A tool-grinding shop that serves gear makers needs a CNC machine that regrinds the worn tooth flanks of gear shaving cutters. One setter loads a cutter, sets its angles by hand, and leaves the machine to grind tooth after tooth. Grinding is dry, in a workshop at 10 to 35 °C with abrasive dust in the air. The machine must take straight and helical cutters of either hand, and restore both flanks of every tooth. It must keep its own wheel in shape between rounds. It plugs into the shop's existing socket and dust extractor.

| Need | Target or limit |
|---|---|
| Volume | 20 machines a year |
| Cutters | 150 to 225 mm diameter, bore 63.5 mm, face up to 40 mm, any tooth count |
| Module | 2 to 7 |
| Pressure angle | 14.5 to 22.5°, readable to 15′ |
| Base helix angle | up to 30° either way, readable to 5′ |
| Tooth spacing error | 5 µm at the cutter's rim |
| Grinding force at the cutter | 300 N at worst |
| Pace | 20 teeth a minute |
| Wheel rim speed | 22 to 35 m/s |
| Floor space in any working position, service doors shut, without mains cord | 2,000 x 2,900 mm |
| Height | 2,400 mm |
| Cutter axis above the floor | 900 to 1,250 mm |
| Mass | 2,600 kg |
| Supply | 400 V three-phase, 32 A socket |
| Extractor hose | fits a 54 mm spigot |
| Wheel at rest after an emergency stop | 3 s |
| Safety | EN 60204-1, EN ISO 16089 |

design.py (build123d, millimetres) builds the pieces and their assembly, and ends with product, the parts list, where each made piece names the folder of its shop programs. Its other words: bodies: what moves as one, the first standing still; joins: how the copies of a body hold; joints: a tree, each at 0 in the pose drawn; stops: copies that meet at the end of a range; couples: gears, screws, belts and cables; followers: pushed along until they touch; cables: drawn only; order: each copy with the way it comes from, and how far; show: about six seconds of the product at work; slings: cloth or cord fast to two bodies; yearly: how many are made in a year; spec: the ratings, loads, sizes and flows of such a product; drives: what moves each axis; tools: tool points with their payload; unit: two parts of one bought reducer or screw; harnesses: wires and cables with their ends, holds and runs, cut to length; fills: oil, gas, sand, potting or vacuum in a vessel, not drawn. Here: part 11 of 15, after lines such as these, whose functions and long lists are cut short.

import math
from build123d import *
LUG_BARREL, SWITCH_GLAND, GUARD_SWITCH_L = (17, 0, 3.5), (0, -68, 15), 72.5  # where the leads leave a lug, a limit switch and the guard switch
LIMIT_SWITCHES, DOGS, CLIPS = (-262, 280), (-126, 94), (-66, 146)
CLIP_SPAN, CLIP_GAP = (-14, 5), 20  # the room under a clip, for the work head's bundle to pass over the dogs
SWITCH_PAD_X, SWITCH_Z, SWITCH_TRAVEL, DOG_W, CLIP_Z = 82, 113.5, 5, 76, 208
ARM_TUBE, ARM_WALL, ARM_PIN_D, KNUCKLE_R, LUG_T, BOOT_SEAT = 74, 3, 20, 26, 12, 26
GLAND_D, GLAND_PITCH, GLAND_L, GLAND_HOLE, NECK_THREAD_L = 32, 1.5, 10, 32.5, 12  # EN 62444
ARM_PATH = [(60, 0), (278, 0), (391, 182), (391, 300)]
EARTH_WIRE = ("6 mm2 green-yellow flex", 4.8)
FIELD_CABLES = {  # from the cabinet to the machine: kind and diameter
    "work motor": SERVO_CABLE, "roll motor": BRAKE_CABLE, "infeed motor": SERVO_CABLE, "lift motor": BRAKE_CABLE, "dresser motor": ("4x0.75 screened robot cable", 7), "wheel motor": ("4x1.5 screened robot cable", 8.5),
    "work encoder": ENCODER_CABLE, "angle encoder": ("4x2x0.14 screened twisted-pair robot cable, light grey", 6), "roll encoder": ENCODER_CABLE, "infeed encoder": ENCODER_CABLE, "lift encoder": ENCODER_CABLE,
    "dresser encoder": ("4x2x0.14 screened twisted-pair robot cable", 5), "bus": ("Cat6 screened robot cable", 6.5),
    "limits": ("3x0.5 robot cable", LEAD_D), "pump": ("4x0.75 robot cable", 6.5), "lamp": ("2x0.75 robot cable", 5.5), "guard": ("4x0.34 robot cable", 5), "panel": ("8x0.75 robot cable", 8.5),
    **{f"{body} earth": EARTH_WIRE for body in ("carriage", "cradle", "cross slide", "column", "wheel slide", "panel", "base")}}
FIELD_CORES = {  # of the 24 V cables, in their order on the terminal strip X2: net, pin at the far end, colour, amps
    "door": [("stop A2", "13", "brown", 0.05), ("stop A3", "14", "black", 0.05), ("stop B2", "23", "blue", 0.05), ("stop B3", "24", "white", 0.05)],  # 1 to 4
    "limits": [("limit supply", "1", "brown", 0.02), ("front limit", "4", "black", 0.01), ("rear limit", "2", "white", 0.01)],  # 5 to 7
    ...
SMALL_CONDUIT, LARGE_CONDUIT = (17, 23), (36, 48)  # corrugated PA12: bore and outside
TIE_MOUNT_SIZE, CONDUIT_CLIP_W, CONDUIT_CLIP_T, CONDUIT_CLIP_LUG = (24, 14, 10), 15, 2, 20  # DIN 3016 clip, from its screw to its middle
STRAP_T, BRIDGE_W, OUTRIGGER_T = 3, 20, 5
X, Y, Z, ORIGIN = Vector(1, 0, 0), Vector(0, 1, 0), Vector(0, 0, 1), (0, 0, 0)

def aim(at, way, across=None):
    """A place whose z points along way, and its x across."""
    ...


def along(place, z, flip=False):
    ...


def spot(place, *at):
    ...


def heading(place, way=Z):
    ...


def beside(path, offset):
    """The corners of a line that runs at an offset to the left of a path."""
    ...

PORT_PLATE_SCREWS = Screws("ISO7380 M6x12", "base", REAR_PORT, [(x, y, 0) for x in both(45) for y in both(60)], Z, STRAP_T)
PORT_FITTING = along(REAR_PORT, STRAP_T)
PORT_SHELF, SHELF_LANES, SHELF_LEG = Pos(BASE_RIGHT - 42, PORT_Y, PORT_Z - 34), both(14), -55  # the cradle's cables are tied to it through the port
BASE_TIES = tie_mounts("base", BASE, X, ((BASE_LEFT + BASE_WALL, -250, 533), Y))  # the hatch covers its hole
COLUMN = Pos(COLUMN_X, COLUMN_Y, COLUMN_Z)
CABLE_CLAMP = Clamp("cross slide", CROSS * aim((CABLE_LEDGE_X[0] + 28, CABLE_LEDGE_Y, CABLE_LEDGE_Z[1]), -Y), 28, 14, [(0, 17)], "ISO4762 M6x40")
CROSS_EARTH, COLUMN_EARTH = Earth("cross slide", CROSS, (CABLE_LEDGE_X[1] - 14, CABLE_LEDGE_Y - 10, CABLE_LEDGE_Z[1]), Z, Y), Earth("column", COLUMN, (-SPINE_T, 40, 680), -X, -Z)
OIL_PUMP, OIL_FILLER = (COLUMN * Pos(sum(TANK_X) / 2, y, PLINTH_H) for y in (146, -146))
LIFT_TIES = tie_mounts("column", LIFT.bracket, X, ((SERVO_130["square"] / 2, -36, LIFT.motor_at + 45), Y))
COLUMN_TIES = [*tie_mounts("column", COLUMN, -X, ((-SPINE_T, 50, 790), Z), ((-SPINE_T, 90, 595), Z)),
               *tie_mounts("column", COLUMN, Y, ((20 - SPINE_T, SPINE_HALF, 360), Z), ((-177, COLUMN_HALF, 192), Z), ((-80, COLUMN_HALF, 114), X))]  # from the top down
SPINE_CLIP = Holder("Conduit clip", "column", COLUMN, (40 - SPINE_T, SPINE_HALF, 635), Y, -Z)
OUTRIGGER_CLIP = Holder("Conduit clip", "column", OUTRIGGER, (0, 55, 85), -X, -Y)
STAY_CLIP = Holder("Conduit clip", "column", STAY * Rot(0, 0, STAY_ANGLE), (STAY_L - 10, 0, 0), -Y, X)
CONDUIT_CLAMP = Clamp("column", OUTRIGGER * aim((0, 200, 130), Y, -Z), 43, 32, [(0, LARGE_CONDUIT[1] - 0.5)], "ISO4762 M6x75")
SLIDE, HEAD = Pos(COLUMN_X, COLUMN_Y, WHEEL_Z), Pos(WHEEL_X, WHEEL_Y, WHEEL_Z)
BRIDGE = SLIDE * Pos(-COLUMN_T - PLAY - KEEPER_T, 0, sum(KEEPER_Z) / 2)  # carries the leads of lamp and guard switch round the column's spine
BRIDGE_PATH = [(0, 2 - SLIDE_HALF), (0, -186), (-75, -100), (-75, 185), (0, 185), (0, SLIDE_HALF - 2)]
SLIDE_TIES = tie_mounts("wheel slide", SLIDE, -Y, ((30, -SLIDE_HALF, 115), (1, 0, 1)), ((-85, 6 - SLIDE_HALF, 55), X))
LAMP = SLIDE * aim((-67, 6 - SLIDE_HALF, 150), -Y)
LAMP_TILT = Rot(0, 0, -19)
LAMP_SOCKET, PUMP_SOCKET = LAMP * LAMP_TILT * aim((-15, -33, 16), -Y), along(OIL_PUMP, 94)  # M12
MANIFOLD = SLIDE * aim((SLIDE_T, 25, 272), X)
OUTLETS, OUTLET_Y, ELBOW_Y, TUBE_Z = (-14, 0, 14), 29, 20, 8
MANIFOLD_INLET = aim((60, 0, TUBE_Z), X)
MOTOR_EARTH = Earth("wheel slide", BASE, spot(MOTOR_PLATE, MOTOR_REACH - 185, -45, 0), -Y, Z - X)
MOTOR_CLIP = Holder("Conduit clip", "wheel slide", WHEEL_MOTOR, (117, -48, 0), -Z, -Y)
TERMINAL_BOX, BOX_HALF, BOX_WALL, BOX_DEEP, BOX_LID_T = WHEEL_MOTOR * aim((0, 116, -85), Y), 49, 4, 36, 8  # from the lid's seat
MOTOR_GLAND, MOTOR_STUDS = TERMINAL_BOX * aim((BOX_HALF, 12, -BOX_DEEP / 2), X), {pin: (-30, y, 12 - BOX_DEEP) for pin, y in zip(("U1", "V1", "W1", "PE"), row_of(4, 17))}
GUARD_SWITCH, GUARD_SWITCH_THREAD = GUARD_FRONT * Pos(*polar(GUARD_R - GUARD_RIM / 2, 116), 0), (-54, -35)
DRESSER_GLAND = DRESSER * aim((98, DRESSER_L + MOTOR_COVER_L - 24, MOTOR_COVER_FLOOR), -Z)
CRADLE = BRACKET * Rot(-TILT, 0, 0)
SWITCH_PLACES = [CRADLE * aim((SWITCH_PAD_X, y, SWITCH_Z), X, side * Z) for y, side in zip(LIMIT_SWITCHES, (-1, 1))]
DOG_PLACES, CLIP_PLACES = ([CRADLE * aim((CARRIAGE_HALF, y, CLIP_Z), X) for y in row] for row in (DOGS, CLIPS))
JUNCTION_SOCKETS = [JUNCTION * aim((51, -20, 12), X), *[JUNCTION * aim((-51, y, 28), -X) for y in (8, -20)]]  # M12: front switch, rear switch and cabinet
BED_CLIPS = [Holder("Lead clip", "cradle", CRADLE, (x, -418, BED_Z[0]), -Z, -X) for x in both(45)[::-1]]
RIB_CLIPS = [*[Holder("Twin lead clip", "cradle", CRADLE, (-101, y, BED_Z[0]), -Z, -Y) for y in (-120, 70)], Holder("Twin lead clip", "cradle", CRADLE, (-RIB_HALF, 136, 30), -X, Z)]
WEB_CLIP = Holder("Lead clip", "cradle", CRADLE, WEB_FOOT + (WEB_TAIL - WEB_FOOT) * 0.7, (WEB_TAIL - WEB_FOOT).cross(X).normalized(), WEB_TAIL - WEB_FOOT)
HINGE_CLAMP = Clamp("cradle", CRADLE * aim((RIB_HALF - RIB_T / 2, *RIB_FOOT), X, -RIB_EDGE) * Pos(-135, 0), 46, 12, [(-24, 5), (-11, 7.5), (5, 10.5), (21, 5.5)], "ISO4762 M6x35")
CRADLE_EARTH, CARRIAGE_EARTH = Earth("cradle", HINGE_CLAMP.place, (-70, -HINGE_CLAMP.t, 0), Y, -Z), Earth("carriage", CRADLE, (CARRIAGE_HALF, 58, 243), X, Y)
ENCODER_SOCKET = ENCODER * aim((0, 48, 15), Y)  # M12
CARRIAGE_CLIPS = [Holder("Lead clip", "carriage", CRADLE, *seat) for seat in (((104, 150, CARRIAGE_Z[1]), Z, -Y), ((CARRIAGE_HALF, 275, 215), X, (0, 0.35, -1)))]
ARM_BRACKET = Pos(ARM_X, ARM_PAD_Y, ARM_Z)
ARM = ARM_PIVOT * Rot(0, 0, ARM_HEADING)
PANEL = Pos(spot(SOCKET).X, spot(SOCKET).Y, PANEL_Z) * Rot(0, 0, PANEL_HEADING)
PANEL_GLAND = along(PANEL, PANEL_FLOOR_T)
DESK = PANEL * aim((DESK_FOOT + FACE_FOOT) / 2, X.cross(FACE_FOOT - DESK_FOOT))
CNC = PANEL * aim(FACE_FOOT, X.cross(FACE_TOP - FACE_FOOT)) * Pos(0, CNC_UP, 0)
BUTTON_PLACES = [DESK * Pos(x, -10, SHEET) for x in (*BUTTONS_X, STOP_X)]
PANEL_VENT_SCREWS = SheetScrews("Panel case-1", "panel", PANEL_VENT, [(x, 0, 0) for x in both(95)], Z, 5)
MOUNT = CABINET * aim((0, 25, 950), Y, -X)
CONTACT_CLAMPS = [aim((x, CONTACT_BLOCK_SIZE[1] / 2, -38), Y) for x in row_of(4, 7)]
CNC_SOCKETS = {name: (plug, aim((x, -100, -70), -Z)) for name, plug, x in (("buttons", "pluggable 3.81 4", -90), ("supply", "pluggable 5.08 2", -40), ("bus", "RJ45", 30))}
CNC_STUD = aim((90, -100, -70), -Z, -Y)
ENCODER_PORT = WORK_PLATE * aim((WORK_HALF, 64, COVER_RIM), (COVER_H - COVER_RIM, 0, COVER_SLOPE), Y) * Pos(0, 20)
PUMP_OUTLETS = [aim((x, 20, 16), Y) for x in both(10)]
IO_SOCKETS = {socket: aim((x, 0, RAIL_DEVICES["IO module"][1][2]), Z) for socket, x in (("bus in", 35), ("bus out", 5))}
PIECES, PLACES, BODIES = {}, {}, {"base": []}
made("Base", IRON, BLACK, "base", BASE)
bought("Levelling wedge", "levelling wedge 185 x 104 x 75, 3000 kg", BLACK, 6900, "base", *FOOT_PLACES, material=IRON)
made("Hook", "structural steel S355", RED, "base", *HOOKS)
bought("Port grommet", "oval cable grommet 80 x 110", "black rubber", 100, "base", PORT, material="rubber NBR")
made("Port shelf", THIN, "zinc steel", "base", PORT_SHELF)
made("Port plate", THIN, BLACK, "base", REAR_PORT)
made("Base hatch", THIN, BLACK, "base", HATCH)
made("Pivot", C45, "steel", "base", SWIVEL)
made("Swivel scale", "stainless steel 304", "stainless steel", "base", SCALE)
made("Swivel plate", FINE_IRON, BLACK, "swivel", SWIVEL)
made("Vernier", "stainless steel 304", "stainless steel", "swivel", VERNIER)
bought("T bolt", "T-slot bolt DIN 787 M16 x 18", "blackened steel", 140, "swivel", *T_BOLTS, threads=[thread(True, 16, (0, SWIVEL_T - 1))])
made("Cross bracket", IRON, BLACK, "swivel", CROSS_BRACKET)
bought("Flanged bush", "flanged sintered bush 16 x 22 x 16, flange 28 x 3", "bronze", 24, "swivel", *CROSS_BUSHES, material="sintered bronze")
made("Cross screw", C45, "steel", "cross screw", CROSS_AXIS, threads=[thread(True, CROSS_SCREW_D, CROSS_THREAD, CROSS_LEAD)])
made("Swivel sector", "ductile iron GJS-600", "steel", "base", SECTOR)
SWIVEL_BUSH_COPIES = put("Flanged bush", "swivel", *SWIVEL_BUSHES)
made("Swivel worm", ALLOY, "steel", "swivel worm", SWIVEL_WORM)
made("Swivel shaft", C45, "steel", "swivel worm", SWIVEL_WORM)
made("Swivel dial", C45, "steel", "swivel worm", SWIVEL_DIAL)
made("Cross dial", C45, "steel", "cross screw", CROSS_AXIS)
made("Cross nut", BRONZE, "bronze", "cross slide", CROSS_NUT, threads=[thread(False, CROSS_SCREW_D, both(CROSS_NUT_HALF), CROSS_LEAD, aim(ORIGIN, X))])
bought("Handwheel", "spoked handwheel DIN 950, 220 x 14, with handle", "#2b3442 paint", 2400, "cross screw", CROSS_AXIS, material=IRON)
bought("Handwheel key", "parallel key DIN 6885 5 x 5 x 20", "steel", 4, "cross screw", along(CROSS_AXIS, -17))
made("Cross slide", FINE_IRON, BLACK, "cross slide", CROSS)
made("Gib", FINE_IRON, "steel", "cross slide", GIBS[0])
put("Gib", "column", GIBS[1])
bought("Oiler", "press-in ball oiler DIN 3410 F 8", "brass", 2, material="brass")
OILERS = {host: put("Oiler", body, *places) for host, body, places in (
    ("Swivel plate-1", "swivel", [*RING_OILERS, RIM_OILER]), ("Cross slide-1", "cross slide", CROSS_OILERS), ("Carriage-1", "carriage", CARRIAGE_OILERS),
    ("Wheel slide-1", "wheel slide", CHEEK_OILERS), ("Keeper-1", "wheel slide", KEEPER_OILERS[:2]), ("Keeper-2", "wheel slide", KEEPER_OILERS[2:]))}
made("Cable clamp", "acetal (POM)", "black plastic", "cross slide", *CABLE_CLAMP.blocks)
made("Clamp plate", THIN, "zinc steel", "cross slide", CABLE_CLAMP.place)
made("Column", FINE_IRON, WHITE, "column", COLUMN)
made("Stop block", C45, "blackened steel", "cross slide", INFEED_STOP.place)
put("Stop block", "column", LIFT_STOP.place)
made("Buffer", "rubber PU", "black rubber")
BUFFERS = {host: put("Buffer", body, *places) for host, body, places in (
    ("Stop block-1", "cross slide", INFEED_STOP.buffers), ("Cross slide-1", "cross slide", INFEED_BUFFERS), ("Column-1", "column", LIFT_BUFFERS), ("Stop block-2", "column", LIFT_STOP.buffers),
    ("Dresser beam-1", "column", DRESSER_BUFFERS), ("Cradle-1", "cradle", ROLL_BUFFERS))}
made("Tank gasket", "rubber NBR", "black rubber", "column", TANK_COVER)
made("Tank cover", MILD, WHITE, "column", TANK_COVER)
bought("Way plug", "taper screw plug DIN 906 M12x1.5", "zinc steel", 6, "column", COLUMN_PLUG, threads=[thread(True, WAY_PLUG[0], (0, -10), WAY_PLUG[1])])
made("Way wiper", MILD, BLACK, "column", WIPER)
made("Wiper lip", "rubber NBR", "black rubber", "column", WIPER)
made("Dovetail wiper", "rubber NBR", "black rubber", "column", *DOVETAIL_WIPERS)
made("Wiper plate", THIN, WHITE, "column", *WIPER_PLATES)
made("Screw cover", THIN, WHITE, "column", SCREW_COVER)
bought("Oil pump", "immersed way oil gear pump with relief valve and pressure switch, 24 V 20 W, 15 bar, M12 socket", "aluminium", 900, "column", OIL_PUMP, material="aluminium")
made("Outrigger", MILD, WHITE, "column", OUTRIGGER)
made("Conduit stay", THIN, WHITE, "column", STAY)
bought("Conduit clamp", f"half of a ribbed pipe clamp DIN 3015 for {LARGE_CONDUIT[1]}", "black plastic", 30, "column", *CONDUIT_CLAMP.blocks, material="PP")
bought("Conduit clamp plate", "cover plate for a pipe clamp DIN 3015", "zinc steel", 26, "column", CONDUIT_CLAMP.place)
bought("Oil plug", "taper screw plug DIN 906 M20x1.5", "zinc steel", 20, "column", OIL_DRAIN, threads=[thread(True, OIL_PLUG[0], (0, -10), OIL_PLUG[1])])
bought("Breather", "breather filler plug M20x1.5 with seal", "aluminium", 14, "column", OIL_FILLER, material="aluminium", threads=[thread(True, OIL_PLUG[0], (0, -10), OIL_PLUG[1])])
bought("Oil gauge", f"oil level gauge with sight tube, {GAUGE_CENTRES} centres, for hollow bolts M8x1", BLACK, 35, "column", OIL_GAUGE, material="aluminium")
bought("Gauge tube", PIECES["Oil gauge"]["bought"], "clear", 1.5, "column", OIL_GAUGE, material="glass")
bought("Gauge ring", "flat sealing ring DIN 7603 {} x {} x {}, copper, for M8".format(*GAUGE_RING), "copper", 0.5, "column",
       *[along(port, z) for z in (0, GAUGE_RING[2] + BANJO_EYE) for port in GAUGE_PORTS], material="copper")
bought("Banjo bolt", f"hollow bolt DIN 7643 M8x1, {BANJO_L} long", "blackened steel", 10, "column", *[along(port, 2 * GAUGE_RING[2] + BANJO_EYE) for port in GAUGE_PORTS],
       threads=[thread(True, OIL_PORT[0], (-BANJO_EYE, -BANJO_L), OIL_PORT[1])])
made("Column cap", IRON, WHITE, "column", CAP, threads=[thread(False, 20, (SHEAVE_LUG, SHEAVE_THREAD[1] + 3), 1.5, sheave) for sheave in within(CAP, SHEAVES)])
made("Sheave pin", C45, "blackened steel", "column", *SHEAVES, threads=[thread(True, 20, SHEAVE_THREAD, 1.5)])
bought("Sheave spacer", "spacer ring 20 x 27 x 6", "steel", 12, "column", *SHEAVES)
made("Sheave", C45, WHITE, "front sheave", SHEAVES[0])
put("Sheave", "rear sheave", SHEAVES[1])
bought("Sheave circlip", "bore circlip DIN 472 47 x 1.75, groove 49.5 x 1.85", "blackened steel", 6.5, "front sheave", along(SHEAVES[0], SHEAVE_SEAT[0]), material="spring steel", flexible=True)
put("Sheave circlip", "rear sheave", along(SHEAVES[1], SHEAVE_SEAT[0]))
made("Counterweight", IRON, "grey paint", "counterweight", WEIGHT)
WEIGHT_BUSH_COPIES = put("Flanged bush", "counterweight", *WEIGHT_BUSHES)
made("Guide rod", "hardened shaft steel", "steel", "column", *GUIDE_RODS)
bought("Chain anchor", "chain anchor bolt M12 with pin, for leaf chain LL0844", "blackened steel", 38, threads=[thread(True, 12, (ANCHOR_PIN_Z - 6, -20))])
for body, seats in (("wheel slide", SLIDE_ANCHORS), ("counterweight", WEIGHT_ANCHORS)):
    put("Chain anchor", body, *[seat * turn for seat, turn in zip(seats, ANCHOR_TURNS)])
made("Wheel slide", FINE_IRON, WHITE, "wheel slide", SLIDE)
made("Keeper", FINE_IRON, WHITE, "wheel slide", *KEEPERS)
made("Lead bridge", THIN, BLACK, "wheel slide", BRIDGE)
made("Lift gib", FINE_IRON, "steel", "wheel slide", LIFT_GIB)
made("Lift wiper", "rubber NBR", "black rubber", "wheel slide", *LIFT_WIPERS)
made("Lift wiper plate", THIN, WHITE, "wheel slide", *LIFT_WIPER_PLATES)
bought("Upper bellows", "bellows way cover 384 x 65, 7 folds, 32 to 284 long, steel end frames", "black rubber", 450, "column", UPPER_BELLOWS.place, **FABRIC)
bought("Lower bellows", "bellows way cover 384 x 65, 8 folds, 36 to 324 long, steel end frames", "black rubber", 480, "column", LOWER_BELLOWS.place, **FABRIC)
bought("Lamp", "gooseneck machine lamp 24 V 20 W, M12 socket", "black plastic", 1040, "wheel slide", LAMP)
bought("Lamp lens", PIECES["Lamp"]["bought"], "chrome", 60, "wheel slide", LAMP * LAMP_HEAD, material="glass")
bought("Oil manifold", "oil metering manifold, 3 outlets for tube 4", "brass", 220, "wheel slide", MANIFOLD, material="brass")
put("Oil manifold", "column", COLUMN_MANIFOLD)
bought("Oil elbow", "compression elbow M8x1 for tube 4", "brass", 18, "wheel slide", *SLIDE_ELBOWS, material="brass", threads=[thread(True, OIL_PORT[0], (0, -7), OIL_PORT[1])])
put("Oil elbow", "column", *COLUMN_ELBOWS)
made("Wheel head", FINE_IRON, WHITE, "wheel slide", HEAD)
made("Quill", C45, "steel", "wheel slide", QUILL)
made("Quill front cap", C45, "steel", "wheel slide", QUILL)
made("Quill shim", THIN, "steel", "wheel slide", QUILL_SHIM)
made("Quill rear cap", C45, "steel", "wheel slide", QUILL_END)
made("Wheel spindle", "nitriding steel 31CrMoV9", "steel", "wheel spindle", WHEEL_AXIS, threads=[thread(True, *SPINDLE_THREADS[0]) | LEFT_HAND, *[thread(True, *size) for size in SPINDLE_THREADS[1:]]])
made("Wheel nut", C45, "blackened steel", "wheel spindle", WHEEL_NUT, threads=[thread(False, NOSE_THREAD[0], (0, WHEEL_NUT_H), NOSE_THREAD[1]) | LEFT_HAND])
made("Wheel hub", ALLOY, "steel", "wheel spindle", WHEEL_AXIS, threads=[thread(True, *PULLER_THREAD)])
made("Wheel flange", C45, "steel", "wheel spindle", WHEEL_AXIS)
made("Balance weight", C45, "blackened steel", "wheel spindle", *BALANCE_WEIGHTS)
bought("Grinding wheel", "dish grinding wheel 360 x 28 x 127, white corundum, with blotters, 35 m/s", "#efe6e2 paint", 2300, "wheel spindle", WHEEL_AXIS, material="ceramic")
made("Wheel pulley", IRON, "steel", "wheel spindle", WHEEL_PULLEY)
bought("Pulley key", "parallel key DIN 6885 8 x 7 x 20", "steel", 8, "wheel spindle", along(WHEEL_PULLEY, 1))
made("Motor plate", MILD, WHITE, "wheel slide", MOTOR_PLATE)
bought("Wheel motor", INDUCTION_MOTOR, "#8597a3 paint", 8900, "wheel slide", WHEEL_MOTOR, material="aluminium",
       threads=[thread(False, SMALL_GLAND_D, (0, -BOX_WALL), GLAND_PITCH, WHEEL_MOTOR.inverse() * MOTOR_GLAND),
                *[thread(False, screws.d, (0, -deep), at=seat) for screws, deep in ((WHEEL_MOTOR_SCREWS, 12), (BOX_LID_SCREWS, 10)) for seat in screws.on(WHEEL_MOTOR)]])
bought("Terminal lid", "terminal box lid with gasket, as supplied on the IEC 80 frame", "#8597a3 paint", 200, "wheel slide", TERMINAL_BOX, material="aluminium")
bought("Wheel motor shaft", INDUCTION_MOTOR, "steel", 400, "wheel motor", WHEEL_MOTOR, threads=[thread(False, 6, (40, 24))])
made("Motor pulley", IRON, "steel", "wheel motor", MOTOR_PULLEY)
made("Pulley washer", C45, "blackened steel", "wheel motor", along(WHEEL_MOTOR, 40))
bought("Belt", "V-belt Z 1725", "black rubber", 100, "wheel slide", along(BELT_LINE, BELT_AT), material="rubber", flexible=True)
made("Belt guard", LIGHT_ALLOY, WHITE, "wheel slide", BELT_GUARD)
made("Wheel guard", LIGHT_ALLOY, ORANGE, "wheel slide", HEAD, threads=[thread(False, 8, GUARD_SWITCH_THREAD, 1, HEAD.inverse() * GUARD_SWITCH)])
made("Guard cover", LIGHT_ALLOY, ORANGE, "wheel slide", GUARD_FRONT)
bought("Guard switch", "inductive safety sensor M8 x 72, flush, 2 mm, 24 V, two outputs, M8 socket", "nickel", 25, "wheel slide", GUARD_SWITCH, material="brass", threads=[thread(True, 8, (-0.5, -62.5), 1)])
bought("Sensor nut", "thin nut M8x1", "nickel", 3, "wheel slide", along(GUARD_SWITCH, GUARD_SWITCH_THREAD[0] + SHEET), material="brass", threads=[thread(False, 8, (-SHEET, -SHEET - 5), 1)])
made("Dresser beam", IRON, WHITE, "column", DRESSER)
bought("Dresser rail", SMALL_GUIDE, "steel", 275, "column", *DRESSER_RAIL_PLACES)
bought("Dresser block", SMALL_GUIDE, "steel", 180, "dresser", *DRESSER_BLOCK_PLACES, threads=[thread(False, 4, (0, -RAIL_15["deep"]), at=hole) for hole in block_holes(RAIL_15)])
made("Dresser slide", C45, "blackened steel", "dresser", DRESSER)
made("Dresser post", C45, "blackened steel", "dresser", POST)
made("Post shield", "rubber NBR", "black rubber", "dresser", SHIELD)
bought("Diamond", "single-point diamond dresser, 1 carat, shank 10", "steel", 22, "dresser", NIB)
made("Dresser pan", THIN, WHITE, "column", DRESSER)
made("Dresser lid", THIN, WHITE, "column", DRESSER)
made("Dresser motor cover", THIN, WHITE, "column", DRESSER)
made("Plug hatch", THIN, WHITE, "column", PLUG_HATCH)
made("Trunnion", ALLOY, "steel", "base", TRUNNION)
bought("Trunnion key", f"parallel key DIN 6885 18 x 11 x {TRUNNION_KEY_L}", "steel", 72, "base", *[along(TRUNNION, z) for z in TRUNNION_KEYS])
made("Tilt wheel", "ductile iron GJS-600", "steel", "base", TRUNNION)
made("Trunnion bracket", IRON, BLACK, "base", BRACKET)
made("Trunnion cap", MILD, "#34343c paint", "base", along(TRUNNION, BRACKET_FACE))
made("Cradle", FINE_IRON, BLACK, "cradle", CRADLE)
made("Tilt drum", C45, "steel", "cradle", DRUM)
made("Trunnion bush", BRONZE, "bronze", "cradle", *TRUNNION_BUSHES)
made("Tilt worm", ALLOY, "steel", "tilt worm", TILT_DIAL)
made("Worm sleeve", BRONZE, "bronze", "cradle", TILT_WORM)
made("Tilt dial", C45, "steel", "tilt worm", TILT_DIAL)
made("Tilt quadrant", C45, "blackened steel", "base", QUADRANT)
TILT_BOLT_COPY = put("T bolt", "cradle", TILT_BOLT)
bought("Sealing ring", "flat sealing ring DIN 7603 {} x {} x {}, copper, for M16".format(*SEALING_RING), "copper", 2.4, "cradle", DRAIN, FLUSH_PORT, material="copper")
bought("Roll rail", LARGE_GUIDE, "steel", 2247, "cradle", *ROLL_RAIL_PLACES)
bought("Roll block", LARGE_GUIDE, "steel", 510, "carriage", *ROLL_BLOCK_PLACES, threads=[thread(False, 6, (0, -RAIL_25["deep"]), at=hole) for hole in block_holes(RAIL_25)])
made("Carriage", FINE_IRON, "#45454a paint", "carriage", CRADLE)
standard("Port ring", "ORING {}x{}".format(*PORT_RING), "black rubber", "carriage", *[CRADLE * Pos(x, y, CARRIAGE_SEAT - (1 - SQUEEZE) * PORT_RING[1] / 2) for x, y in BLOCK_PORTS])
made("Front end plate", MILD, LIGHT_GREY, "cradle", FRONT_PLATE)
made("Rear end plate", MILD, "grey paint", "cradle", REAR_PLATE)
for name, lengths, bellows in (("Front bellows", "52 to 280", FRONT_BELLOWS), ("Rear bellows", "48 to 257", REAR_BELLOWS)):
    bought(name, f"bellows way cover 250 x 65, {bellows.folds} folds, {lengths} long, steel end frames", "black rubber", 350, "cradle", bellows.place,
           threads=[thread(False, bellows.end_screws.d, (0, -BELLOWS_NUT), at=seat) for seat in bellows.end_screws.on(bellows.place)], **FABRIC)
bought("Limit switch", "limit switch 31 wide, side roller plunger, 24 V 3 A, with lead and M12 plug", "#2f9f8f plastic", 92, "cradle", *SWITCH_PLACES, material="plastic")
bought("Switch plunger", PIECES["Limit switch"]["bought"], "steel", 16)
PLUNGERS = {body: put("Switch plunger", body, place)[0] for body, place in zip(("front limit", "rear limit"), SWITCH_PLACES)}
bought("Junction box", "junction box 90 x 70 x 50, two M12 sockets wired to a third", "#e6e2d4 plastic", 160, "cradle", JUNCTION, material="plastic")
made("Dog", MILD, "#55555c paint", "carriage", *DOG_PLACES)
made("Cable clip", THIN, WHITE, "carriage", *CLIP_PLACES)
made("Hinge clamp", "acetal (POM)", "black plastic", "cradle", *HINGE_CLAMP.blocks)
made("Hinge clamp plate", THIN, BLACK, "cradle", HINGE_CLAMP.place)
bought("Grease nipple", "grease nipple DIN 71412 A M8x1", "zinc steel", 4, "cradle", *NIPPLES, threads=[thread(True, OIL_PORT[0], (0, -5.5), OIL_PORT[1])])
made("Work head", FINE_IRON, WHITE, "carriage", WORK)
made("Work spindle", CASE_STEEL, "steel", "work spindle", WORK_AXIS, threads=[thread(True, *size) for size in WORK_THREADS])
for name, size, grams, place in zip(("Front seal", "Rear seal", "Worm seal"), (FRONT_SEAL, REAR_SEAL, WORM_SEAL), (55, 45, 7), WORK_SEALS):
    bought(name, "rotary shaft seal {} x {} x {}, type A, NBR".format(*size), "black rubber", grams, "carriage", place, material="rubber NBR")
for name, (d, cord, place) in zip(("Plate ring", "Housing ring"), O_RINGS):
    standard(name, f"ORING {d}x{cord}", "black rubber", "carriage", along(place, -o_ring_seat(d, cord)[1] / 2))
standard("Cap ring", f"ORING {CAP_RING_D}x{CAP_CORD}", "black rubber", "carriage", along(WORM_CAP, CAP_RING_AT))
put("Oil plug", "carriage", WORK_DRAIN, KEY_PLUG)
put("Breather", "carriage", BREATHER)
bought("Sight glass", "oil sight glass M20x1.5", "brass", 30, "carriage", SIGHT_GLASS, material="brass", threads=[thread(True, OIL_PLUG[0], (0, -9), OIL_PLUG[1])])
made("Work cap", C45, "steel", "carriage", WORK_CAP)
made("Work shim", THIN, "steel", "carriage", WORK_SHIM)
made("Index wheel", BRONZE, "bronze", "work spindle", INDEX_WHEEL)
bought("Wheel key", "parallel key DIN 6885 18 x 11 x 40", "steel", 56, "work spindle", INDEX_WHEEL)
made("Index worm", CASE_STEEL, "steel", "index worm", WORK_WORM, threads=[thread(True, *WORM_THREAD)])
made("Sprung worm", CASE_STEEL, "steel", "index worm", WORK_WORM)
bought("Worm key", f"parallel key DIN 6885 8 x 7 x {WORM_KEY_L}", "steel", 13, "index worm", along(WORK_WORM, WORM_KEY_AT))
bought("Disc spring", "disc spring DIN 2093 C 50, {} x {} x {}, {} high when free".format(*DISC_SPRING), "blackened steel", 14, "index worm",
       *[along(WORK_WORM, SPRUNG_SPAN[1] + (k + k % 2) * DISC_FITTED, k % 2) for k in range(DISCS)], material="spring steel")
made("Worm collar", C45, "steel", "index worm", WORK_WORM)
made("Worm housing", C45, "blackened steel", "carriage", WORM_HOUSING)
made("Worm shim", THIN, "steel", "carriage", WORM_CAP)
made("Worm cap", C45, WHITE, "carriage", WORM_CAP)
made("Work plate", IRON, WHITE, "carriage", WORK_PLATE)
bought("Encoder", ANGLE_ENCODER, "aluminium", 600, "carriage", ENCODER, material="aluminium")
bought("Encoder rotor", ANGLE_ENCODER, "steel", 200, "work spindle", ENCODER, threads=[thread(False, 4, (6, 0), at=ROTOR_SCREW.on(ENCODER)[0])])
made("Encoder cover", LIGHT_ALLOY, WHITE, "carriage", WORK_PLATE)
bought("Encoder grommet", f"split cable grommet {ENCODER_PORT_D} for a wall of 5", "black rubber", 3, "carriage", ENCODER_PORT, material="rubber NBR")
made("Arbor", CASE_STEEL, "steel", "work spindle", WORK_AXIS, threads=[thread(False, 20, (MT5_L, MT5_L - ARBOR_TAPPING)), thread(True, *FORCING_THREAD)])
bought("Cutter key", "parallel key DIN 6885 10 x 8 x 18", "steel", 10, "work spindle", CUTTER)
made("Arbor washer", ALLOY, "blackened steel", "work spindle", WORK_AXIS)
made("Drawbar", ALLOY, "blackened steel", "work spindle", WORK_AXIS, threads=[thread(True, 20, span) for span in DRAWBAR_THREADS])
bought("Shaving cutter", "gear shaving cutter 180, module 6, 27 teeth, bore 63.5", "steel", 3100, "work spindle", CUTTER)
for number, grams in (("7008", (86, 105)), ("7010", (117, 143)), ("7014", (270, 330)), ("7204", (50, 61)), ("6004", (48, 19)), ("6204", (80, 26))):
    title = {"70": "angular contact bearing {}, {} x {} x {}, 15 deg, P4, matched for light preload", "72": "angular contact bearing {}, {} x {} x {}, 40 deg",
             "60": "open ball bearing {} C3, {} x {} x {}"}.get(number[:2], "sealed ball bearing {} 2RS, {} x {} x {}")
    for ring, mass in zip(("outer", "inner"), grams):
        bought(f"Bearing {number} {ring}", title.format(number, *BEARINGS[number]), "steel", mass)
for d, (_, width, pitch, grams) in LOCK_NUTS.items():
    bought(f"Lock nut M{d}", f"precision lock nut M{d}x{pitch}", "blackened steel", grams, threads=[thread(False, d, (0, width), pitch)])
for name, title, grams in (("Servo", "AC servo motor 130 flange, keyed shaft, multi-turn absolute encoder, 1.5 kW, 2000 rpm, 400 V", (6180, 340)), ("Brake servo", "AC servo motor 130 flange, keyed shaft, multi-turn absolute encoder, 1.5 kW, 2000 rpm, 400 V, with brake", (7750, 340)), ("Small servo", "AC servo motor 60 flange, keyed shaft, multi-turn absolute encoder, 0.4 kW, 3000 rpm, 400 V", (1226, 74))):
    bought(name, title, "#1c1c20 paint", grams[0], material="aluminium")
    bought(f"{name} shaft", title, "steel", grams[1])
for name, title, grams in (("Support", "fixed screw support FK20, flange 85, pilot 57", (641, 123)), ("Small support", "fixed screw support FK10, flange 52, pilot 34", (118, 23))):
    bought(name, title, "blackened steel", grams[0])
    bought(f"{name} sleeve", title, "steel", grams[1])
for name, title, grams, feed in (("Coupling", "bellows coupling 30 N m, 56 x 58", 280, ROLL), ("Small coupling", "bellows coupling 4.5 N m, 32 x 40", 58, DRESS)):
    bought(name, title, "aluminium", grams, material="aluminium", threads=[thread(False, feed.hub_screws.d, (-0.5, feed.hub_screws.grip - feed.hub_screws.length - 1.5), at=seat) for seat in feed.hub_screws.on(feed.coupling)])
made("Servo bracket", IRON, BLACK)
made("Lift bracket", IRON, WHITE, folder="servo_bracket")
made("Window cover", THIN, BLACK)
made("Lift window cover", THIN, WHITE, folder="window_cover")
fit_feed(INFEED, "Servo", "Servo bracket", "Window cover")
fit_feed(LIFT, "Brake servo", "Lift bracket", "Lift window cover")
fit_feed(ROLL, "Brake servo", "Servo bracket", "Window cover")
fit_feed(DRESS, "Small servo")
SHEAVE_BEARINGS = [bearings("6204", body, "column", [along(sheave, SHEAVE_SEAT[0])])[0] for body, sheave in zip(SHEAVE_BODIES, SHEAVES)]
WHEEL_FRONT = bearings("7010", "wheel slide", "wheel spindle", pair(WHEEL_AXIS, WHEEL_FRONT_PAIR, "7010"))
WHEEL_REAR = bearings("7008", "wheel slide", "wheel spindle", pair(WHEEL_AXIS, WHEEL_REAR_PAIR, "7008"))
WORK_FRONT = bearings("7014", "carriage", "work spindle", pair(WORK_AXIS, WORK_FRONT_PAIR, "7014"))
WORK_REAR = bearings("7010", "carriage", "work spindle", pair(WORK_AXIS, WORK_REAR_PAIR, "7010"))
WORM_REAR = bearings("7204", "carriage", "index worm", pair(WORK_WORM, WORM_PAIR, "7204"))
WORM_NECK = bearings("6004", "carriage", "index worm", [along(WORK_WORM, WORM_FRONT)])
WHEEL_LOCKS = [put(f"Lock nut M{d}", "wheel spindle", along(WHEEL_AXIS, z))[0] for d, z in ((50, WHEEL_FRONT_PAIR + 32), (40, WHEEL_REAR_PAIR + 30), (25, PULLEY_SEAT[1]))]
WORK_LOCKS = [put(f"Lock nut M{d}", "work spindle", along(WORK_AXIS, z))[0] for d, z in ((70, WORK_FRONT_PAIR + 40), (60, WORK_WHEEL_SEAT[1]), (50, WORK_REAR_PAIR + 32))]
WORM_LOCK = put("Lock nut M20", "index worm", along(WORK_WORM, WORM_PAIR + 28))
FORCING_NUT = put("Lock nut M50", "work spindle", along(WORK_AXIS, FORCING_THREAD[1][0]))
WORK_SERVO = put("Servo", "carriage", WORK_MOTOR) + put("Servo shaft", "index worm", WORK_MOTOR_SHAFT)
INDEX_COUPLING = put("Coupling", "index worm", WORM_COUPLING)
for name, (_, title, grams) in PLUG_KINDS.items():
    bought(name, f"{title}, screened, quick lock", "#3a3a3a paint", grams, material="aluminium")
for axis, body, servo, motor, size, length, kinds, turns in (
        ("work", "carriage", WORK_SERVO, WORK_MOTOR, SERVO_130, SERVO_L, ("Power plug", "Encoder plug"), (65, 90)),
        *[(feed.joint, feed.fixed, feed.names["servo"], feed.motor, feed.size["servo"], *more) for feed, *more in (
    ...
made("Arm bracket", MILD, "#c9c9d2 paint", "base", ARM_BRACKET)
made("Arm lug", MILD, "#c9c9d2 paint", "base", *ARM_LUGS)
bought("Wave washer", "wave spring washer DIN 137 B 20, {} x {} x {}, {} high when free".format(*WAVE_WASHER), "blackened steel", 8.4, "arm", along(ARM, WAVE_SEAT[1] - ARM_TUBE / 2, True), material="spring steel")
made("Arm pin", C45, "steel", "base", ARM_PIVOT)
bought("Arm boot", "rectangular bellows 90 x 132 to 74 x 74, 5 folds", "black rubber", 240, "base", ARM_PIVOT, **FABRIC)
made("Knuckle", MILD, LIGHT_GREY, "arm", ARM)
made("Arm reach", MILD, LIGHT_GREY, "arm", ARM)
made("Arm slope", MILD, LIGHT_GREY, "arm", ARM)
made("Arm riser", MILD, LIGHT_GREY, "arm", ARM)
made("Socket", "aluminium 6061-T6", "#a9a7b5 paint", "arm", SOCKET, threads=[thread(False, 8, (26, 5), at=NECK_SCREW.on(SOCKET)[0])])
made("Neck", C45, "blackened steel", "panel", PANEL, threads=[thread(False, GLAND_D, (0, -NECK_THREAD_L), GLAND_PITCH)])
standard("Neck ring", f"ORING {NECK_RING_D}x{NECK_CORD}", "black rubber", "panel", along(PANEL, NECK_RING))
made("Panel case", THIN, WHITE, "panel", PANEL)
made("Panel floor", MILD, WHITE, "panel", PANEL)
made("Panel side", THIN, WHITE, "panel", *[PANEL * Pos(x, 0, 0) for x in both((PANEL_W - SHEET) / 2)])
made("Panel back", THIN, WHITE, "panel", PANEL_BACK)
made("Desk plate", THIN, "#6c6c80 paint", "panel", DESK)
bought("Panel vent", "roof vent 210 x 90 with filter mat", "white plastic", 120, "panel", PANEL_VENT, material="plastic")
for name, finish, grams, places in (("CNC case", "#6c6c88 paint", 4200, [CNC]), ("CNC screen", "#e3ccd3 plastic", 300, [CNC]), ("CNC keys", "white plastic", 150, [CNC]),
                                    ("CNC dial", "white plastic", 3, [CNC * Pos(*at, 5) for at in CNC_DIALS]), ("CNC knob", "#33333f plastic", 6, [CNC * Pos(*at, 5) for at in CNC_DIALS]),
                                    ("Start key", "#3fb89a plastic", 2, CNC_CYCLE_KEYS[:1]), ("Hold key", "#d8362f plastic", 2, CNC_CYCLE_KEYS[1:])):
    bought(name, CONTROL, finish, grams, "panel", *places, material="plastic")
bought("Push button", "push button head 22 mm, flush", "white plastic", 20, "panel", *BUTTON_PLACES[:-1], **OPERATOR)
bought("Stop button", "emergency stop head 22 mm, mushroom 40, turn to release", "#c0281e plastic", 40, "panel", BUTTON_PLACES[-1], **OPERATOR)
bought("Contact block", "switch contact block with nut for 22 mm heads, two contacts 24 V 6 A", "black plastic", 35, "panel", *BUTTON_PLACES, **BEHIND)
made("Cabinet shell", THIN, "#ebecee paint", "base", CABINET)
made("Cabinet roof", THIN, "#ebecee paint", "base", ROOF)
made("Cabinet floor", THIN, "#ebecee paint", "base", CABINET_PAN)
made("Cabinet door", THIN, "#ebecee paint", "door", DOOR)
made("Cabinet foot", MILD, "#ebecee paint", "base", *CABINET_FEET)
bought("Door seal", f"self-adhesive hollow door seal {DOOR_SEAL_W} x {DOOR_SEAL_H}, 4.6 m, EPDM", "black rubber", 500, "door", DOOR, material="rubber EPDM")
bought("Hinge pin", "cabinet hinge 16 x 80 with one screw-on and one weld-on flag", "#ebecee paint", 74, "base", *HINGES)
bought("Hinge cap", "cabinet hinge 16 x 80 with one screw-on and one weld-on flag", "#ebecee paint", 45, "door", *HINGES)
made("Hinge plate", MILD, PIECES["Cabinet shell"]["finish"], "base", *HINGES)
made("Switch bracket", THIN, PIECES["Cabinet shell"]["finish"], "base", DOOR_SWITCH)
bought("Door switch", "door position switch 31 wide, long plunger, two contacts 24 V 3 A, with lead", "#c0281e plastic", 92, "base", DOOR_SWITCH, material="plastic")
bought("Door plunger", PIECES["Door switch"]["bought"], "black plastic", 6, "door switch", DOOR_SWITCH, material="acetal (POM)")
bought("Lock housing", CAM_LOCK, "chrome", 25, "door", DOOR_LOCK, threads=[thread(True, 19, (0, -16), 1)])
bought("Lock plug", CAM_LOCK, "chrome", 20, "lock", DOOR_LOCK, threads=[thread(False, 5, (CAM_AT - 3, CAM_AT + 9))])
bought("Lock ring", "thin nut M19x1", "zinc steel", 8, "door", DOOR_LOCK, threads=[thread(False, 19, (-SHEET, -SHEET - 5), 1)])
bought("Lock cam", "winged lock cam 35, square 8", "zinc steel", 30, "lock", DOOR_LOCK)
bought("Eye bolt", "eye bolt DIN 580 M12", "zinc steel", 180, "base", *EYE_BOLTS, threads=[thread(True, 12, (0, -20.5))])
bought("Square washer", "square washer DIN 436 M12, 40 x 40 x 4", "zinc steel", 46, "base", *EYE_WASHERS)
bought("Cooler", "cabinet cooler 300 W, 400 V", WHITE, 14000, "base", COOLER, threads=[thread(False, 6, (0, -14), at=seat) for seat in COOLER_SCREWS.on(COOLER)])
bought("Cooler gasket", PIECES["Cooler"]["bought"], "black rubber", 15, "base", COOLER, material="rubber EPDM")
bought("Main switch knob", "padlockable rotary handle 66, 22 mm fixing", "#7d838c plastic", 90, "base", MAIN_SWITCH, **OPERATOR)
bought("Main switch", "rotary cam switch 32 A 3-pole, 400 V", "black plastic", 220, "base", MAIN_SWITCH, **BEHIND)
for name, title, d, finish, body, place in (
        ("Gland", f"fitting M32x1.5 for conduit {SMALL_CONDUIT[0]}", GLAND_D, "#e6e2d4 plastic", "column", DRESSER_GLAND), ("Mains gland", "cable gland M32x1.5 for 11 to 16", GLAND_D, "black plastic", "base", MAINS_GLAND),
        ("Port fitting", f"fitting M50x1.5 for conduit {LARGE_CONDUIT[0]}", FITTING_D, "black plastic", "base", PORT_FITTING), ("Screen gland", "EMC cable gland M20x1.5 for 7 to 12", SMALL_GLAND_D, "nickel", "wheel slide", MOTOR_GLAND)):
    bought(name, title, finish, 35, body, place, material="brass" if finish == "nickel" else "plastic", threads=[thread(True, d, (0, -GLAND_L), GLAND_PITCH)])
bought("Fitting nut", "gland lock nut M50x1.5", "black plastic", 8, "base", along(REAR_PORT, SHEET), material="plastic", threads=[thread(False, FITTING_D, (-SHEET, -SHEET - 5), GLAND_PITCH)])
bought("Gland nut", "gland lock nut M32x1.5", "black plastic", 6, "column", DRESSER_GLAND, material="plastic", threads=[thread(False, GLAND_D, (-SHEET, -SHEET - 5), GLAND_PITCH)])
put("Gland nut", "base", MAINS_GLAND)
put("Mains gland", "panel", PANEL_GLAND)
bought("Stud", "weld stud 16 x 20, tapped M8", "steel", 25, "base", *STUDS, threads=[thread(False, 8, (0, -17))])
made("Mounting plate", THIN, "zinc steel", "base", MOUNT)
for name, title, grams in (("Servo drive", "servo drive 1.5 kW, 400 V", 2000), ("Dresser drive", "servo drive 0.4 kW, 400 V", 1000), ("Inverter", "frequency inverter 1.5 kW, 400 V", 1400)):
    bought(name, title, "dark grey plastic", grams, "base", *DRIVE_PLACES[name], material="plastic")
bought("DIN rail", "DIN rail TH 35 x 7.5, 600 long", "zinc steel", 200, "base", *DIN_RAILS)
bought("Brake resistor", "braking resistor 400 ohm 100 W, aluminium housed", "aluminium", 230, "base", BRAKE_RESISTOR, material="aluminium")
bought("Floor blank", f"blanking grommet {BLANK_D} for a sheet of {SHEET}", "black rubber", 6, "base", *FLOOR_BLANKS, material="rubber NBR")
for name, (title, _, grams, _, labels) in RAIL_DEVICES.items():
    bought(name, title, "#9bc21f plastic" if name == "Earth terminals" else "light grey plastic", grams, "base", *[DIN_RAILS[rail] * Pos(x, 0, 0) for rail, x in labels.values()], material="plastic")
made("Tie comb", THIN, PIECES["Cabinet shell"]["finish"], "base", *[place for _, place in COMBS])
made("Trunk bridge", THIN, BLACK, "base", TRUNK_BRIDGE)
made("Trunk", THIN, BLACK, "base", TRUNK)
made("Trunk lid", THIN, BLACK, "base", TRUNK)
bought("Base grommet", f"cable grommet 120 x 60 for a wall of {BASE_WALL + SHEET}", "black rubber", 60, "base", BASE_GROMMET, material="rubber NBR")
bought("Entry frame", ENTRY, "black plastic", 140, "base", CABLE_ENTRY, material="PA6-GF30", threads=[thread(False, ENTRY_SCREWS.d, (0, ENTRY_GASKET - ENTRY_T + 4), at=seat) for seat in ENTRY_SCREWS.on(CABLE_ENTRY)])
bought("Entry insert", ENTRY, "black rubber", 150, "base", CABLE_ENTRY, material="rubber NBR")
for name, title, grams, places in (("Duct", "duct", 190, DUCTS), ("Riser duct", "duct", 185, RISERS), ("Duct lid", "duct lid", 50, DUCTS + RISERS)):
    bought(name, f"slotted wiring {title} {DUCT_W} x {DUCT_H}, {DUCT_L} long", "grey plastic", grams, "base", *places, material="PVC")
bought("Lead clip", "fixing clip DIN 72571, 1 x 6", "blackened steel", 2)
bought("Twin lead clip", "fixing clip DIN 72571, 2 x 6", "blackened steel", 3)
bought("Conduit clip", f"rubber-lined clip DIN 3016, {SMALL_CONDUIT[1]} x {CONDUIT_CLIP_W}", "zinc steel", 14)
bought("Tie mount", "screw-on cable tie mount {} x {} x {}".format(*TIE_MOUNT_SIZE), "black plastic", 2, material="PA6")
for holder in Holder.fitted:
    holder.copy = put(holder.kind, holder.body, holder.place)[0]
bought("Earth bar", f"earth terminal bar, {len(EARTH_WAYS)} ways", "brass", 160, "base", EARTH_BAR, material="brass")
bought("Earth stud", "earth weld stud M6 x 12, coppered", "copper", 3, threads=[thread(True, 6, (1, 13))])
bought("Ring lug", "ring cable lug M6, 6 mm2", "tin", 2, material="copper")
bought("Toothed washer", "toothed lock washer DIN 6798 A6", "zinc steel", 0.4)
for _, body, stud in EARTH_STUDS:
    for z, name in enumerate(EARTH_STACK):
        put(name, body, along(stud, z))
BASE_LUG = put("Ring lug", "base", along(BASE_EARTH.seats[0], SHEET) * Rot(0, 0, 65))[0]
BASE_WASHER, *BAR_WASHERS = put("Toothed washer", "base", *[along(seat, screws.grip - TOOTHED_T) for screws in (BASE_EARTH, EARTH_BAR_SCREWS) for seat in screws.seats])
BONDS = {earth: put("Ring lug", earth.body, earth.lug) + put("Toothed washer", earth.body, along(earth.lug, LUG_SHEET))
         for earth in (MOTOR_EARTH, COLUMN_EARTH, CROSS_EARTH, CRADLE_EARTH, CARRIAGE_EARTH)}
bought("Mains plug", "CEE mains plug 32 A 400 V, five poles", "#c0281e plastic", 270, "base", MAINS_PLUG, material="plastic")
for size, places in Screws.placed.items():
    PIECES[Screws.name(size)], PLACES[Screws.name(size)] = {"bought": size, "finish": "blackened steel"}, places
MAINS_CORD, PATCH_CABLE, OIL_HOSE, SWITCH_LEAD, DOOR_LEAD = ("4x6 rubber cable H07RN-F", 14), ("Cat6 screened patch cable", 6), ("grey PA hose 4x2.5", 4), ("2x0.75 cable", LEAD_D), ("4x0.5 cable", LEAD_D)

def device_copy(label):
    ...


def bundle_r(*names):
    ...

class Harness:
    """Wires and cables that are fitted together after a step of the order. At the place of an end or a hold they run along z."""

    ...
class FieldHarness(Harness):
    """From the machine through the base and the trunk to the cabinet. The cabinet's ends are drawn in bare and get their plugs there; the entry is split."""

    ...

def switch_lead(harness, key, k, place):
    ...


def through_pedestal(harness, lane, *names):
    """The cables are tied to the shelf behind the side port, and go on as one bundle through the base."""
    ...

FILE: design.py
def wire_column():
    lift, slide, dresser, infeed = ("lift motor", "lift encoder", "column earth"), ("lamp", "guard", "wheel motor", "wheel slide earth"), ("dresser motor", "dresser encoder"), ("infeed motor", "infeed encoder", "cross slide earth")
    h = FieldHarness("Column", *lift, *slide, *dresser, *infeed, "pump")
    for axis in ("lift", "dresser", "infeed"):
        h.servo(axis)
    for key, on, earth in (("column earth", "Column-1", COLUMN_EARTH), ("wheel slide earth", "Motor plate-1", MOTOR_EARTH), ("cross slide earth", "Cross slide-1", CROSS_EARTH)):
        h.earth(h.bond(key, on, earth))

    # One bow of conduit takes up swivel, cross travel and infeed
    outrigger, port = h.grip("outrigger", "Conduit clamp-2", CONDUIT_CLAMP.lane(0)), h.hold("rear port", along(PORT_FITTING, 32), by="Port fitting-1")
    h.run(outrigger, 1120, Vector(-210, 820, 680), port, cover=f"conduit {LARGE_CONDUIT[0]}")
    h.run(port, spot(PORT_FITTING, 0, 0, -40), spot(PORT_FITTING, -20, -76, -130), h.mouth, "trunk", cover="ties")

    # The lift's cables loop behind its motor and come down the spine, where those of wheel slide and pump join them
    spine = [h.tie(holder, bundle_r(*names)) for holder, names in zip(COLUMN_TIES, (lift[:2], lift, lift + slide, *[(*lift, *slide, "pump")] * 2))]
    bracket = h.tie(LIFT_TIES[0], bundle_r(*lift[:2]))
    h.run("lift motor", spot(COLUMN, -8, 108, 1125), spot(COLUMN, 70, 98, 1050), bracket)
    h.run("lift encoder", spot(COLUMN, 12, 88, 1178), spot(COLUMN, 74, 88, 1075), bracket)
    h.run(bracket, *spine[:2], spot(COLUMN, -198, 128, 470), *spine[2:4], 144, spot(COLUMN, -152, 216, 135), spine[4], outrigger, cover="ties")
    h.run("column earth", spine[1])
    h.run(h.end("pump", "Oil pump-1", "M12 4", PUMP_SOCKET, exit=Y, keyed="marker sleeve: pump"), spine[3])
    h.control("pump", "pump")

    # Wheel slide: an arch of conduit takes up the lift
    motor_clip, spine_clip, r = h.clip(MOTOR_CLIP), h.clip(SPINE_CLIP), bundle_r("lamp", "guard")
    slant, corner, far = (Vector(p) for p in beside(BRIDGE_PATH, STRAP_T + r)[1:4])
    bridge = [h.hold(f"bridge tie {k}", BRIDGE * aim(a + (b - a) * part, b - a), tie="Lead bridge-1") for k, (a, b, part) in enumerate(((slant, corner, 0.4), (corner, far, 0.25), (corner, far, 0.75)), 1)]
    h.run(h.end("guard switch", "Guard switch-1", "M8 4", along(GUARD_SWITCH, -GUARD_SWITCH_L, True)), spot(SLIDE, 95, -214, 172), *[h.tie(holder, bundle_r("guard")) for holder in SLIDE_TIES], spot(SLIDE, -158, -224, 92), bridge[0])
    h.run(h.end("lamp", "Lamp-1", "M12 4", LAMP_SOCKET, exit=-heading(LAMP * LAMP_TILT, X), keyed="marker sleeve: lamp"), spot(SLIDE, -156, -224, 122), bridge[0])
    h.run(bridge[0], spot(BRIDGE, *corner) - X * 3, *bridge[1:], spot(SLIDE, -295, 185, 155), motor_clip, cover="ties")
    h.control("guard", "guard switch")
    h.control("lamp", "lamp")
    jacket = h.strip("wheel motor jacket", "wheel slide", along(MOTOR_GLAND, -GLAND_L - 4))
    studs = h.row("wheel motor", "Wheel motor-1", {pin: TERMINAL_BOX * aim(at, X, Z) for pin, at in MOTOR_STUDS.items()}, "ring M4", fitted_in_place=True)
    h.tails(FIELD_CABLES["wheel motor"], jacket, studs, [(net, pin, *rest) for pin, (net, _, _, *rest) in zip(MOTOR_STUDS, h.motor("wheel", jacket, [None] * 4))])
    h.run(jacket, h.hold("motor gland", along(MOTOR_GLAND, 14), by="Screen gland-1"), spot(SLIDE, -318, 160, 150), motor_clip)
    h.run("wheel slide earth", motor_clip)
    h.run(motor_clip, 490, spot(COLUMN, -259, 170, 825), spine_clip, cover=f"conduit {SMALL_CONDUIT[0]}")
    h.run(spine_clip, spine[2], cover="ties")

    # The dresser's conduit hangs beside the wheel head and passes under it. The slide's oil hose runs in it between two tees.
    fitting, foot = h.hold("dresser fitting", along(DRESSER_GLAND, 20), by="Gland-1"), h.clip(OUTRIGGER_CLIP)
    tees = h.hold("upper tee", along(DRESSER_GLAND, 48)), h.hold("lower tee", along(h.places[foot], 58))
    for plug, out in zip(dresser, (2, 6)):
        h.ends[plug]["fitted_in_place"] = True
        h.run(plug, spot(DRESSER_GLAND, 0, 0, -50) + Y * out, fitting)
    h.run(fitting, tees[0], Vector(16, 214, 1170), h.clip(STAY_CLIP), tees[1], foot, cover=f"conduit {SMALL_CONDUIT[0]}")
    h.run(foot, outrigger, cover="ties")
    inlet, outlet = h.end("slide manifold", "Oil manifold-1", "fitting", MANIFOLD * MANIFOLD_INLET), h.end("pump outlet", "Oil pump-1", "fitting", along(OIL_PUMP * PUMP_OUTLETS[1], ELBOW_Y))
    h.run(inlet, 380, Vector(-190, 365, 1600), Vector(-60, 290, 1635), tees[0])
    h.run(tees[1], Vector(-225, 440, 1006), h.hold("hose tie", COLUMN_TIES[-1].place * aim((0, 0, TIE_MOUNT_SIZE[2] + OIL_HOSE[1] / 2), X), tie=COLUMN_TIES[-1].copy), Vector(-490, 468, 1075), outlet)
    h.cable(OIL_HOSE, outlet, inlet)

    # The infeed's cables roll in a U between cross slide and column
    ledge = h.grip("ledge clamp", "Cable clamp-2", CABLE_CLAMP.lane(0))
    h.run("infeed motor", ledge)
    h.run("infeed encoder", ledge)
    h.run("cross slide earth", spot(CABLE_CLAMP.place, 22, -4, -45), ledge)
    h.run(ledge, 400, Vector(-267, 470, 961), outrigger, cover="sleeve")


def wire_work_head():
    names = ("work motor", "work encoder", "angle encoder", "carriage earth")
    h = FieldHarness("Work head", *names)
    h.servo("work")
    h.earth(h.bond("carriage earth", "Carriage-1", CARRIAGE_EARTH))
    through_pedestal(h, SHELF_LANES[1], *names)
    fork = h.hold("fork", CRADLE * aim((108, -284, 314), (0.55, 0.55, -0.63)))
    clips = [h.grip(f"carriage clip {k}", f"Cable clip-{k}", place * aim((0, sum(CLIP_SPAN) / 2, CLIP_GAP - 9), X)) for k, place in enumerate(CLIP_PLACES, 1)]
    h.run("work motor", fork)
    h.run("work encoder", fork)
    h.run(fork, spot(CRADLE, 144, -190, 225), clips[0], spot(CRADLE, 143, sum(CLIPS) / 2, CLIP_Z - 6), clips[1], cover="ties")
    h.run("carriage earth", clips[1])
    h.run(clips[1], 640, Vector(565, 110, 720), Vector(585, 55, 500), "port", cover="sleeve")  # both loops hang free, for roll and tilt
    plug = h.end("angle encoder", "Encoder-1", "M12 8", ENCODER_SOCKET, exit=heading(ENCODER_SOCKET, X))
    h.encoder(plug, "work", "second encoder")
    h.run(plug, h.grip("cover grommet", "Encoder grommet-1", ENCODER_PORT), spot(CRADLE, 160, 55, 395), spot(CRADLE, 130, 85, 290), *map(h.clip, CARRIAGE_CLIPS), 620, Vector(590, 190, 600), Vector(610, 90, 450), "port")


def wire_cradle():
    names = ("cradle earth", "roll encoder", "roll motor", "limits")
    h = FieldHarness("Cradle", *names)
    h.servo("roll")
    h.earth(h.bond("cradle earth", "Cradle-1", CRADLE_EARTH))
    through_pedestal(h, SHELF_LANES[0], *names)
    lanes = [h.grip(f"{name} clamp", "Hinge clamp-2", HINGE_CLAMP.lane(k)) for k, name in enumerate(names)]
    h.run("cradle earth", Vector(415, -14, 664), lanes[0])
    h.run("roll encoder", Vector(468, 465, 530), Vector(440, 360, 490), Vector(385, 40, 620), lanes[1])
    h.run("roll motor", Vector(392, 240, 590), Vector(372, 20, 640), lanes[2])
    box = h.end("junction box", "Junction box-1", "M12 4", JUNCTION_SOCKETS[2], keyed="the only one with female contacts")
    h.control("limits", box)
    h.run(box, *[h.clip(holder, side) for holder, side in zip(RIB_CLIPS, (1, 1, -1))], spot(CRADLE, -85, 148, -14), spot(CRADLE, -55, 150, -40), lanes[3])
    for lane, cover in zip(lanes, ({"cover": "sleeve"}, {}, {}, {})):  # slack bows for the tilt
        h.run(lane, 430, Vector(618, -30, 545), "port", **cover)

    front, rear = (Harness(f"{side} limit switch", PORT_PLATE_SCREWS.copies[-1]) for side in ("Front", "Rear"))
    for k, (lead, net) in enumerate(((front, "front limit"), (rear, "rear limit"))):
        switch = switch_lead(lead, "switch", f"Limit switch-{k + 1}", SWITCH_PLACES[k])
        plug = lead.end("plug", "Junction box-1", "M12 4", JUNCTION_SOCKETS[k], keyed=f"marker sleeve: {net}", **({"exit": heading(CRADLE)} if lead is front else {}))
        lead.cable(SWITCH_LEAD, switch, plug, [("limit supply", "11", "1", "brown", 0.01), (net, "12", "2", "white", 0.01)])
    front.run("switch", spot(CRADLE, 92, -385, 140), *map(front.clip, BED_CLIPS), "plug")
    rear.run("switch", spot(CRADLE, 97, 380, 85), spot(CRADLE, 50, 345, 62), rear.clip(WEB_CLIP), spot(CRADLE, -10, 215, 15), spot(CRADLE, -60, 168, -20),
             *[rear.clip(holder, side) for holder, side in zip(RIB_CLIPS[::-1], (1, -1, -1))], "plug")


def contacts(harness, key, k, pins):
    return harness.row(key, f"Contact block-{k + 1}", {pin: BUTTON_PLACES[k] * place for pin, place in zip(pins, CONTACT_CLAMPS)})


def cnc_plug(harness, socket, **more):
    return harness.end(f"CNC {socket}", "CNC case-1", CNC_SOCKETS[socket][0], CNC * CNC_SOCKETS[socket][1], **more)


def io_plug(harness, socket, **more):
    return harness.end(f"A1 {socket}", device_copy("A1"), "RJ45", PLACES["IO module"][0] * IO_SOCKETS[socket], keyed=f"marker sleeve: A1 {socket}", **more)


def wire_panel():
    names = ("panel", "bus", "panel earth")
    h = FieldHarness("Panel", *names)
    gland, wall, jacket = h.hold("panel gland", along(PANEL_GLAND, 18), by="Mains gland-2"), h.tie(BASE_TIES[0], bundle_r(*names)), h.strip("jacket in panel", "panel", along(PANEL_GLAND, 55))
    h.run(gland, 1030, *[spot(ARM, s, 0, z) for s, z in ARM_PATH[-2::-1]], spot(ARM, 0, 21, 0), spot(ARM_BRACKET, 0, -BOOT_SEAT, 0), spot(ARM_BRACKET, 0, 40, 0), wall, cover="braid")  # it twists in the riser, and bends beside the pin
    h.run(wall, Vector(-380, -100, 480), h.mouth + (-20, -150, 20), h.mouth, "trunk", cover="braid")
    h.earth(h.stud("panel earth", 3))
    h.run("panel earth", spot(PANEL, 70, 14, 35), spot(PANEL, 28, 5, 68), gland)
    h.run(gland, jacket)
    h.control("panel", jacket)
    cores, size = FIELD_CORES["panel"], FIELD_CABLES["panel"]
    h.tails(size, jacket, cnc_plug(h, "supply", fitted_in_place=True), cores[:2], spot(PANEL, 0, 0, 90), spot(PANEL, -40, 45, 140), spot(PANEL, -40, 45, 203))
    for key, k, pins, tails in (("stop button", 3, ("11", "12", "21", "22"), cores[2:6]), ("reset button", 0, ("13", "14"), cores[6:])):
        end = contacts(h, key, k, pins)
        h.tails(size, jacket, end, [(net, pin, *rest) for pin, (net, _, *rest) in zip(pins, tails)], spot(PANEL, 0, 0, 90), spot(h.places[end], 0, 0, 50))
    cnc, io = cnc_plug(h, "bus", fitted_in_place=True), io_plug(h, "bus in", fitted_in_place=True)
    h.run(cnc, spot(PANEL, 24, 72, 160), spot(PANEL, 8, 28, 98), gland)
    h.data("bus", io, spot(MOUNT, 310, 65, 200))
    h.cable(FIELD_CABLES["bus"], cnc, io)

    h = Harness("Desk buttons", PANEL_VENT_SCREWS.copies[-1])
    plug, fork = cnc_plug(h, "buttons"), h.hold("fork", PANEL * aim((-48, -50, 92), heading(DESK, Y)))
    h.run(plug, spot(h.places[plug], 0, 0, 25), spot(PANEL, -90, 42, 110), spot(h.places[fork], 0, 0, 25), fork, dressed=True, cover="ties")
    for k in (1, 2):
        button = contacts(h, f"button {k + 1}", k, ("13", "14"))
        h.run(fork, spot(h.places[fork], 0, 0, -20), spot(h.places[button], 0, 0, 20), button, dressed=True)
        h.wires += [[f"{button} {net}", f"{plug}.{2 * k - 1 + n}", f"{button}.{13 + n}", "0.75 mm2 blue", 0.01] for n, net in enumerate(("supply", "pressed"))]
    h = Harness("CNC earth", PANEL_VENT_SCREWS.copies[-1])
    ring = h.end("CNC stud", "CNC case-1", "ring M4", CNC * CNC_STUD * aim(ORIGIN, X, Z))
    earth_link(h, ring, spot(h.places[ring], 8, 0, 35), spot(PANEL, 75, 70, 60), spot(PANEL, 75, 70, 8), h.stud("panel stud", 4), dressed=True)


def earth_link(harness, *via, **how):
    harness.run(*via, **how)
    harness.wires.append(["PE", f"{via[0]}.1", f"{via[-1]}.1", EARTH_WIRE[0]])
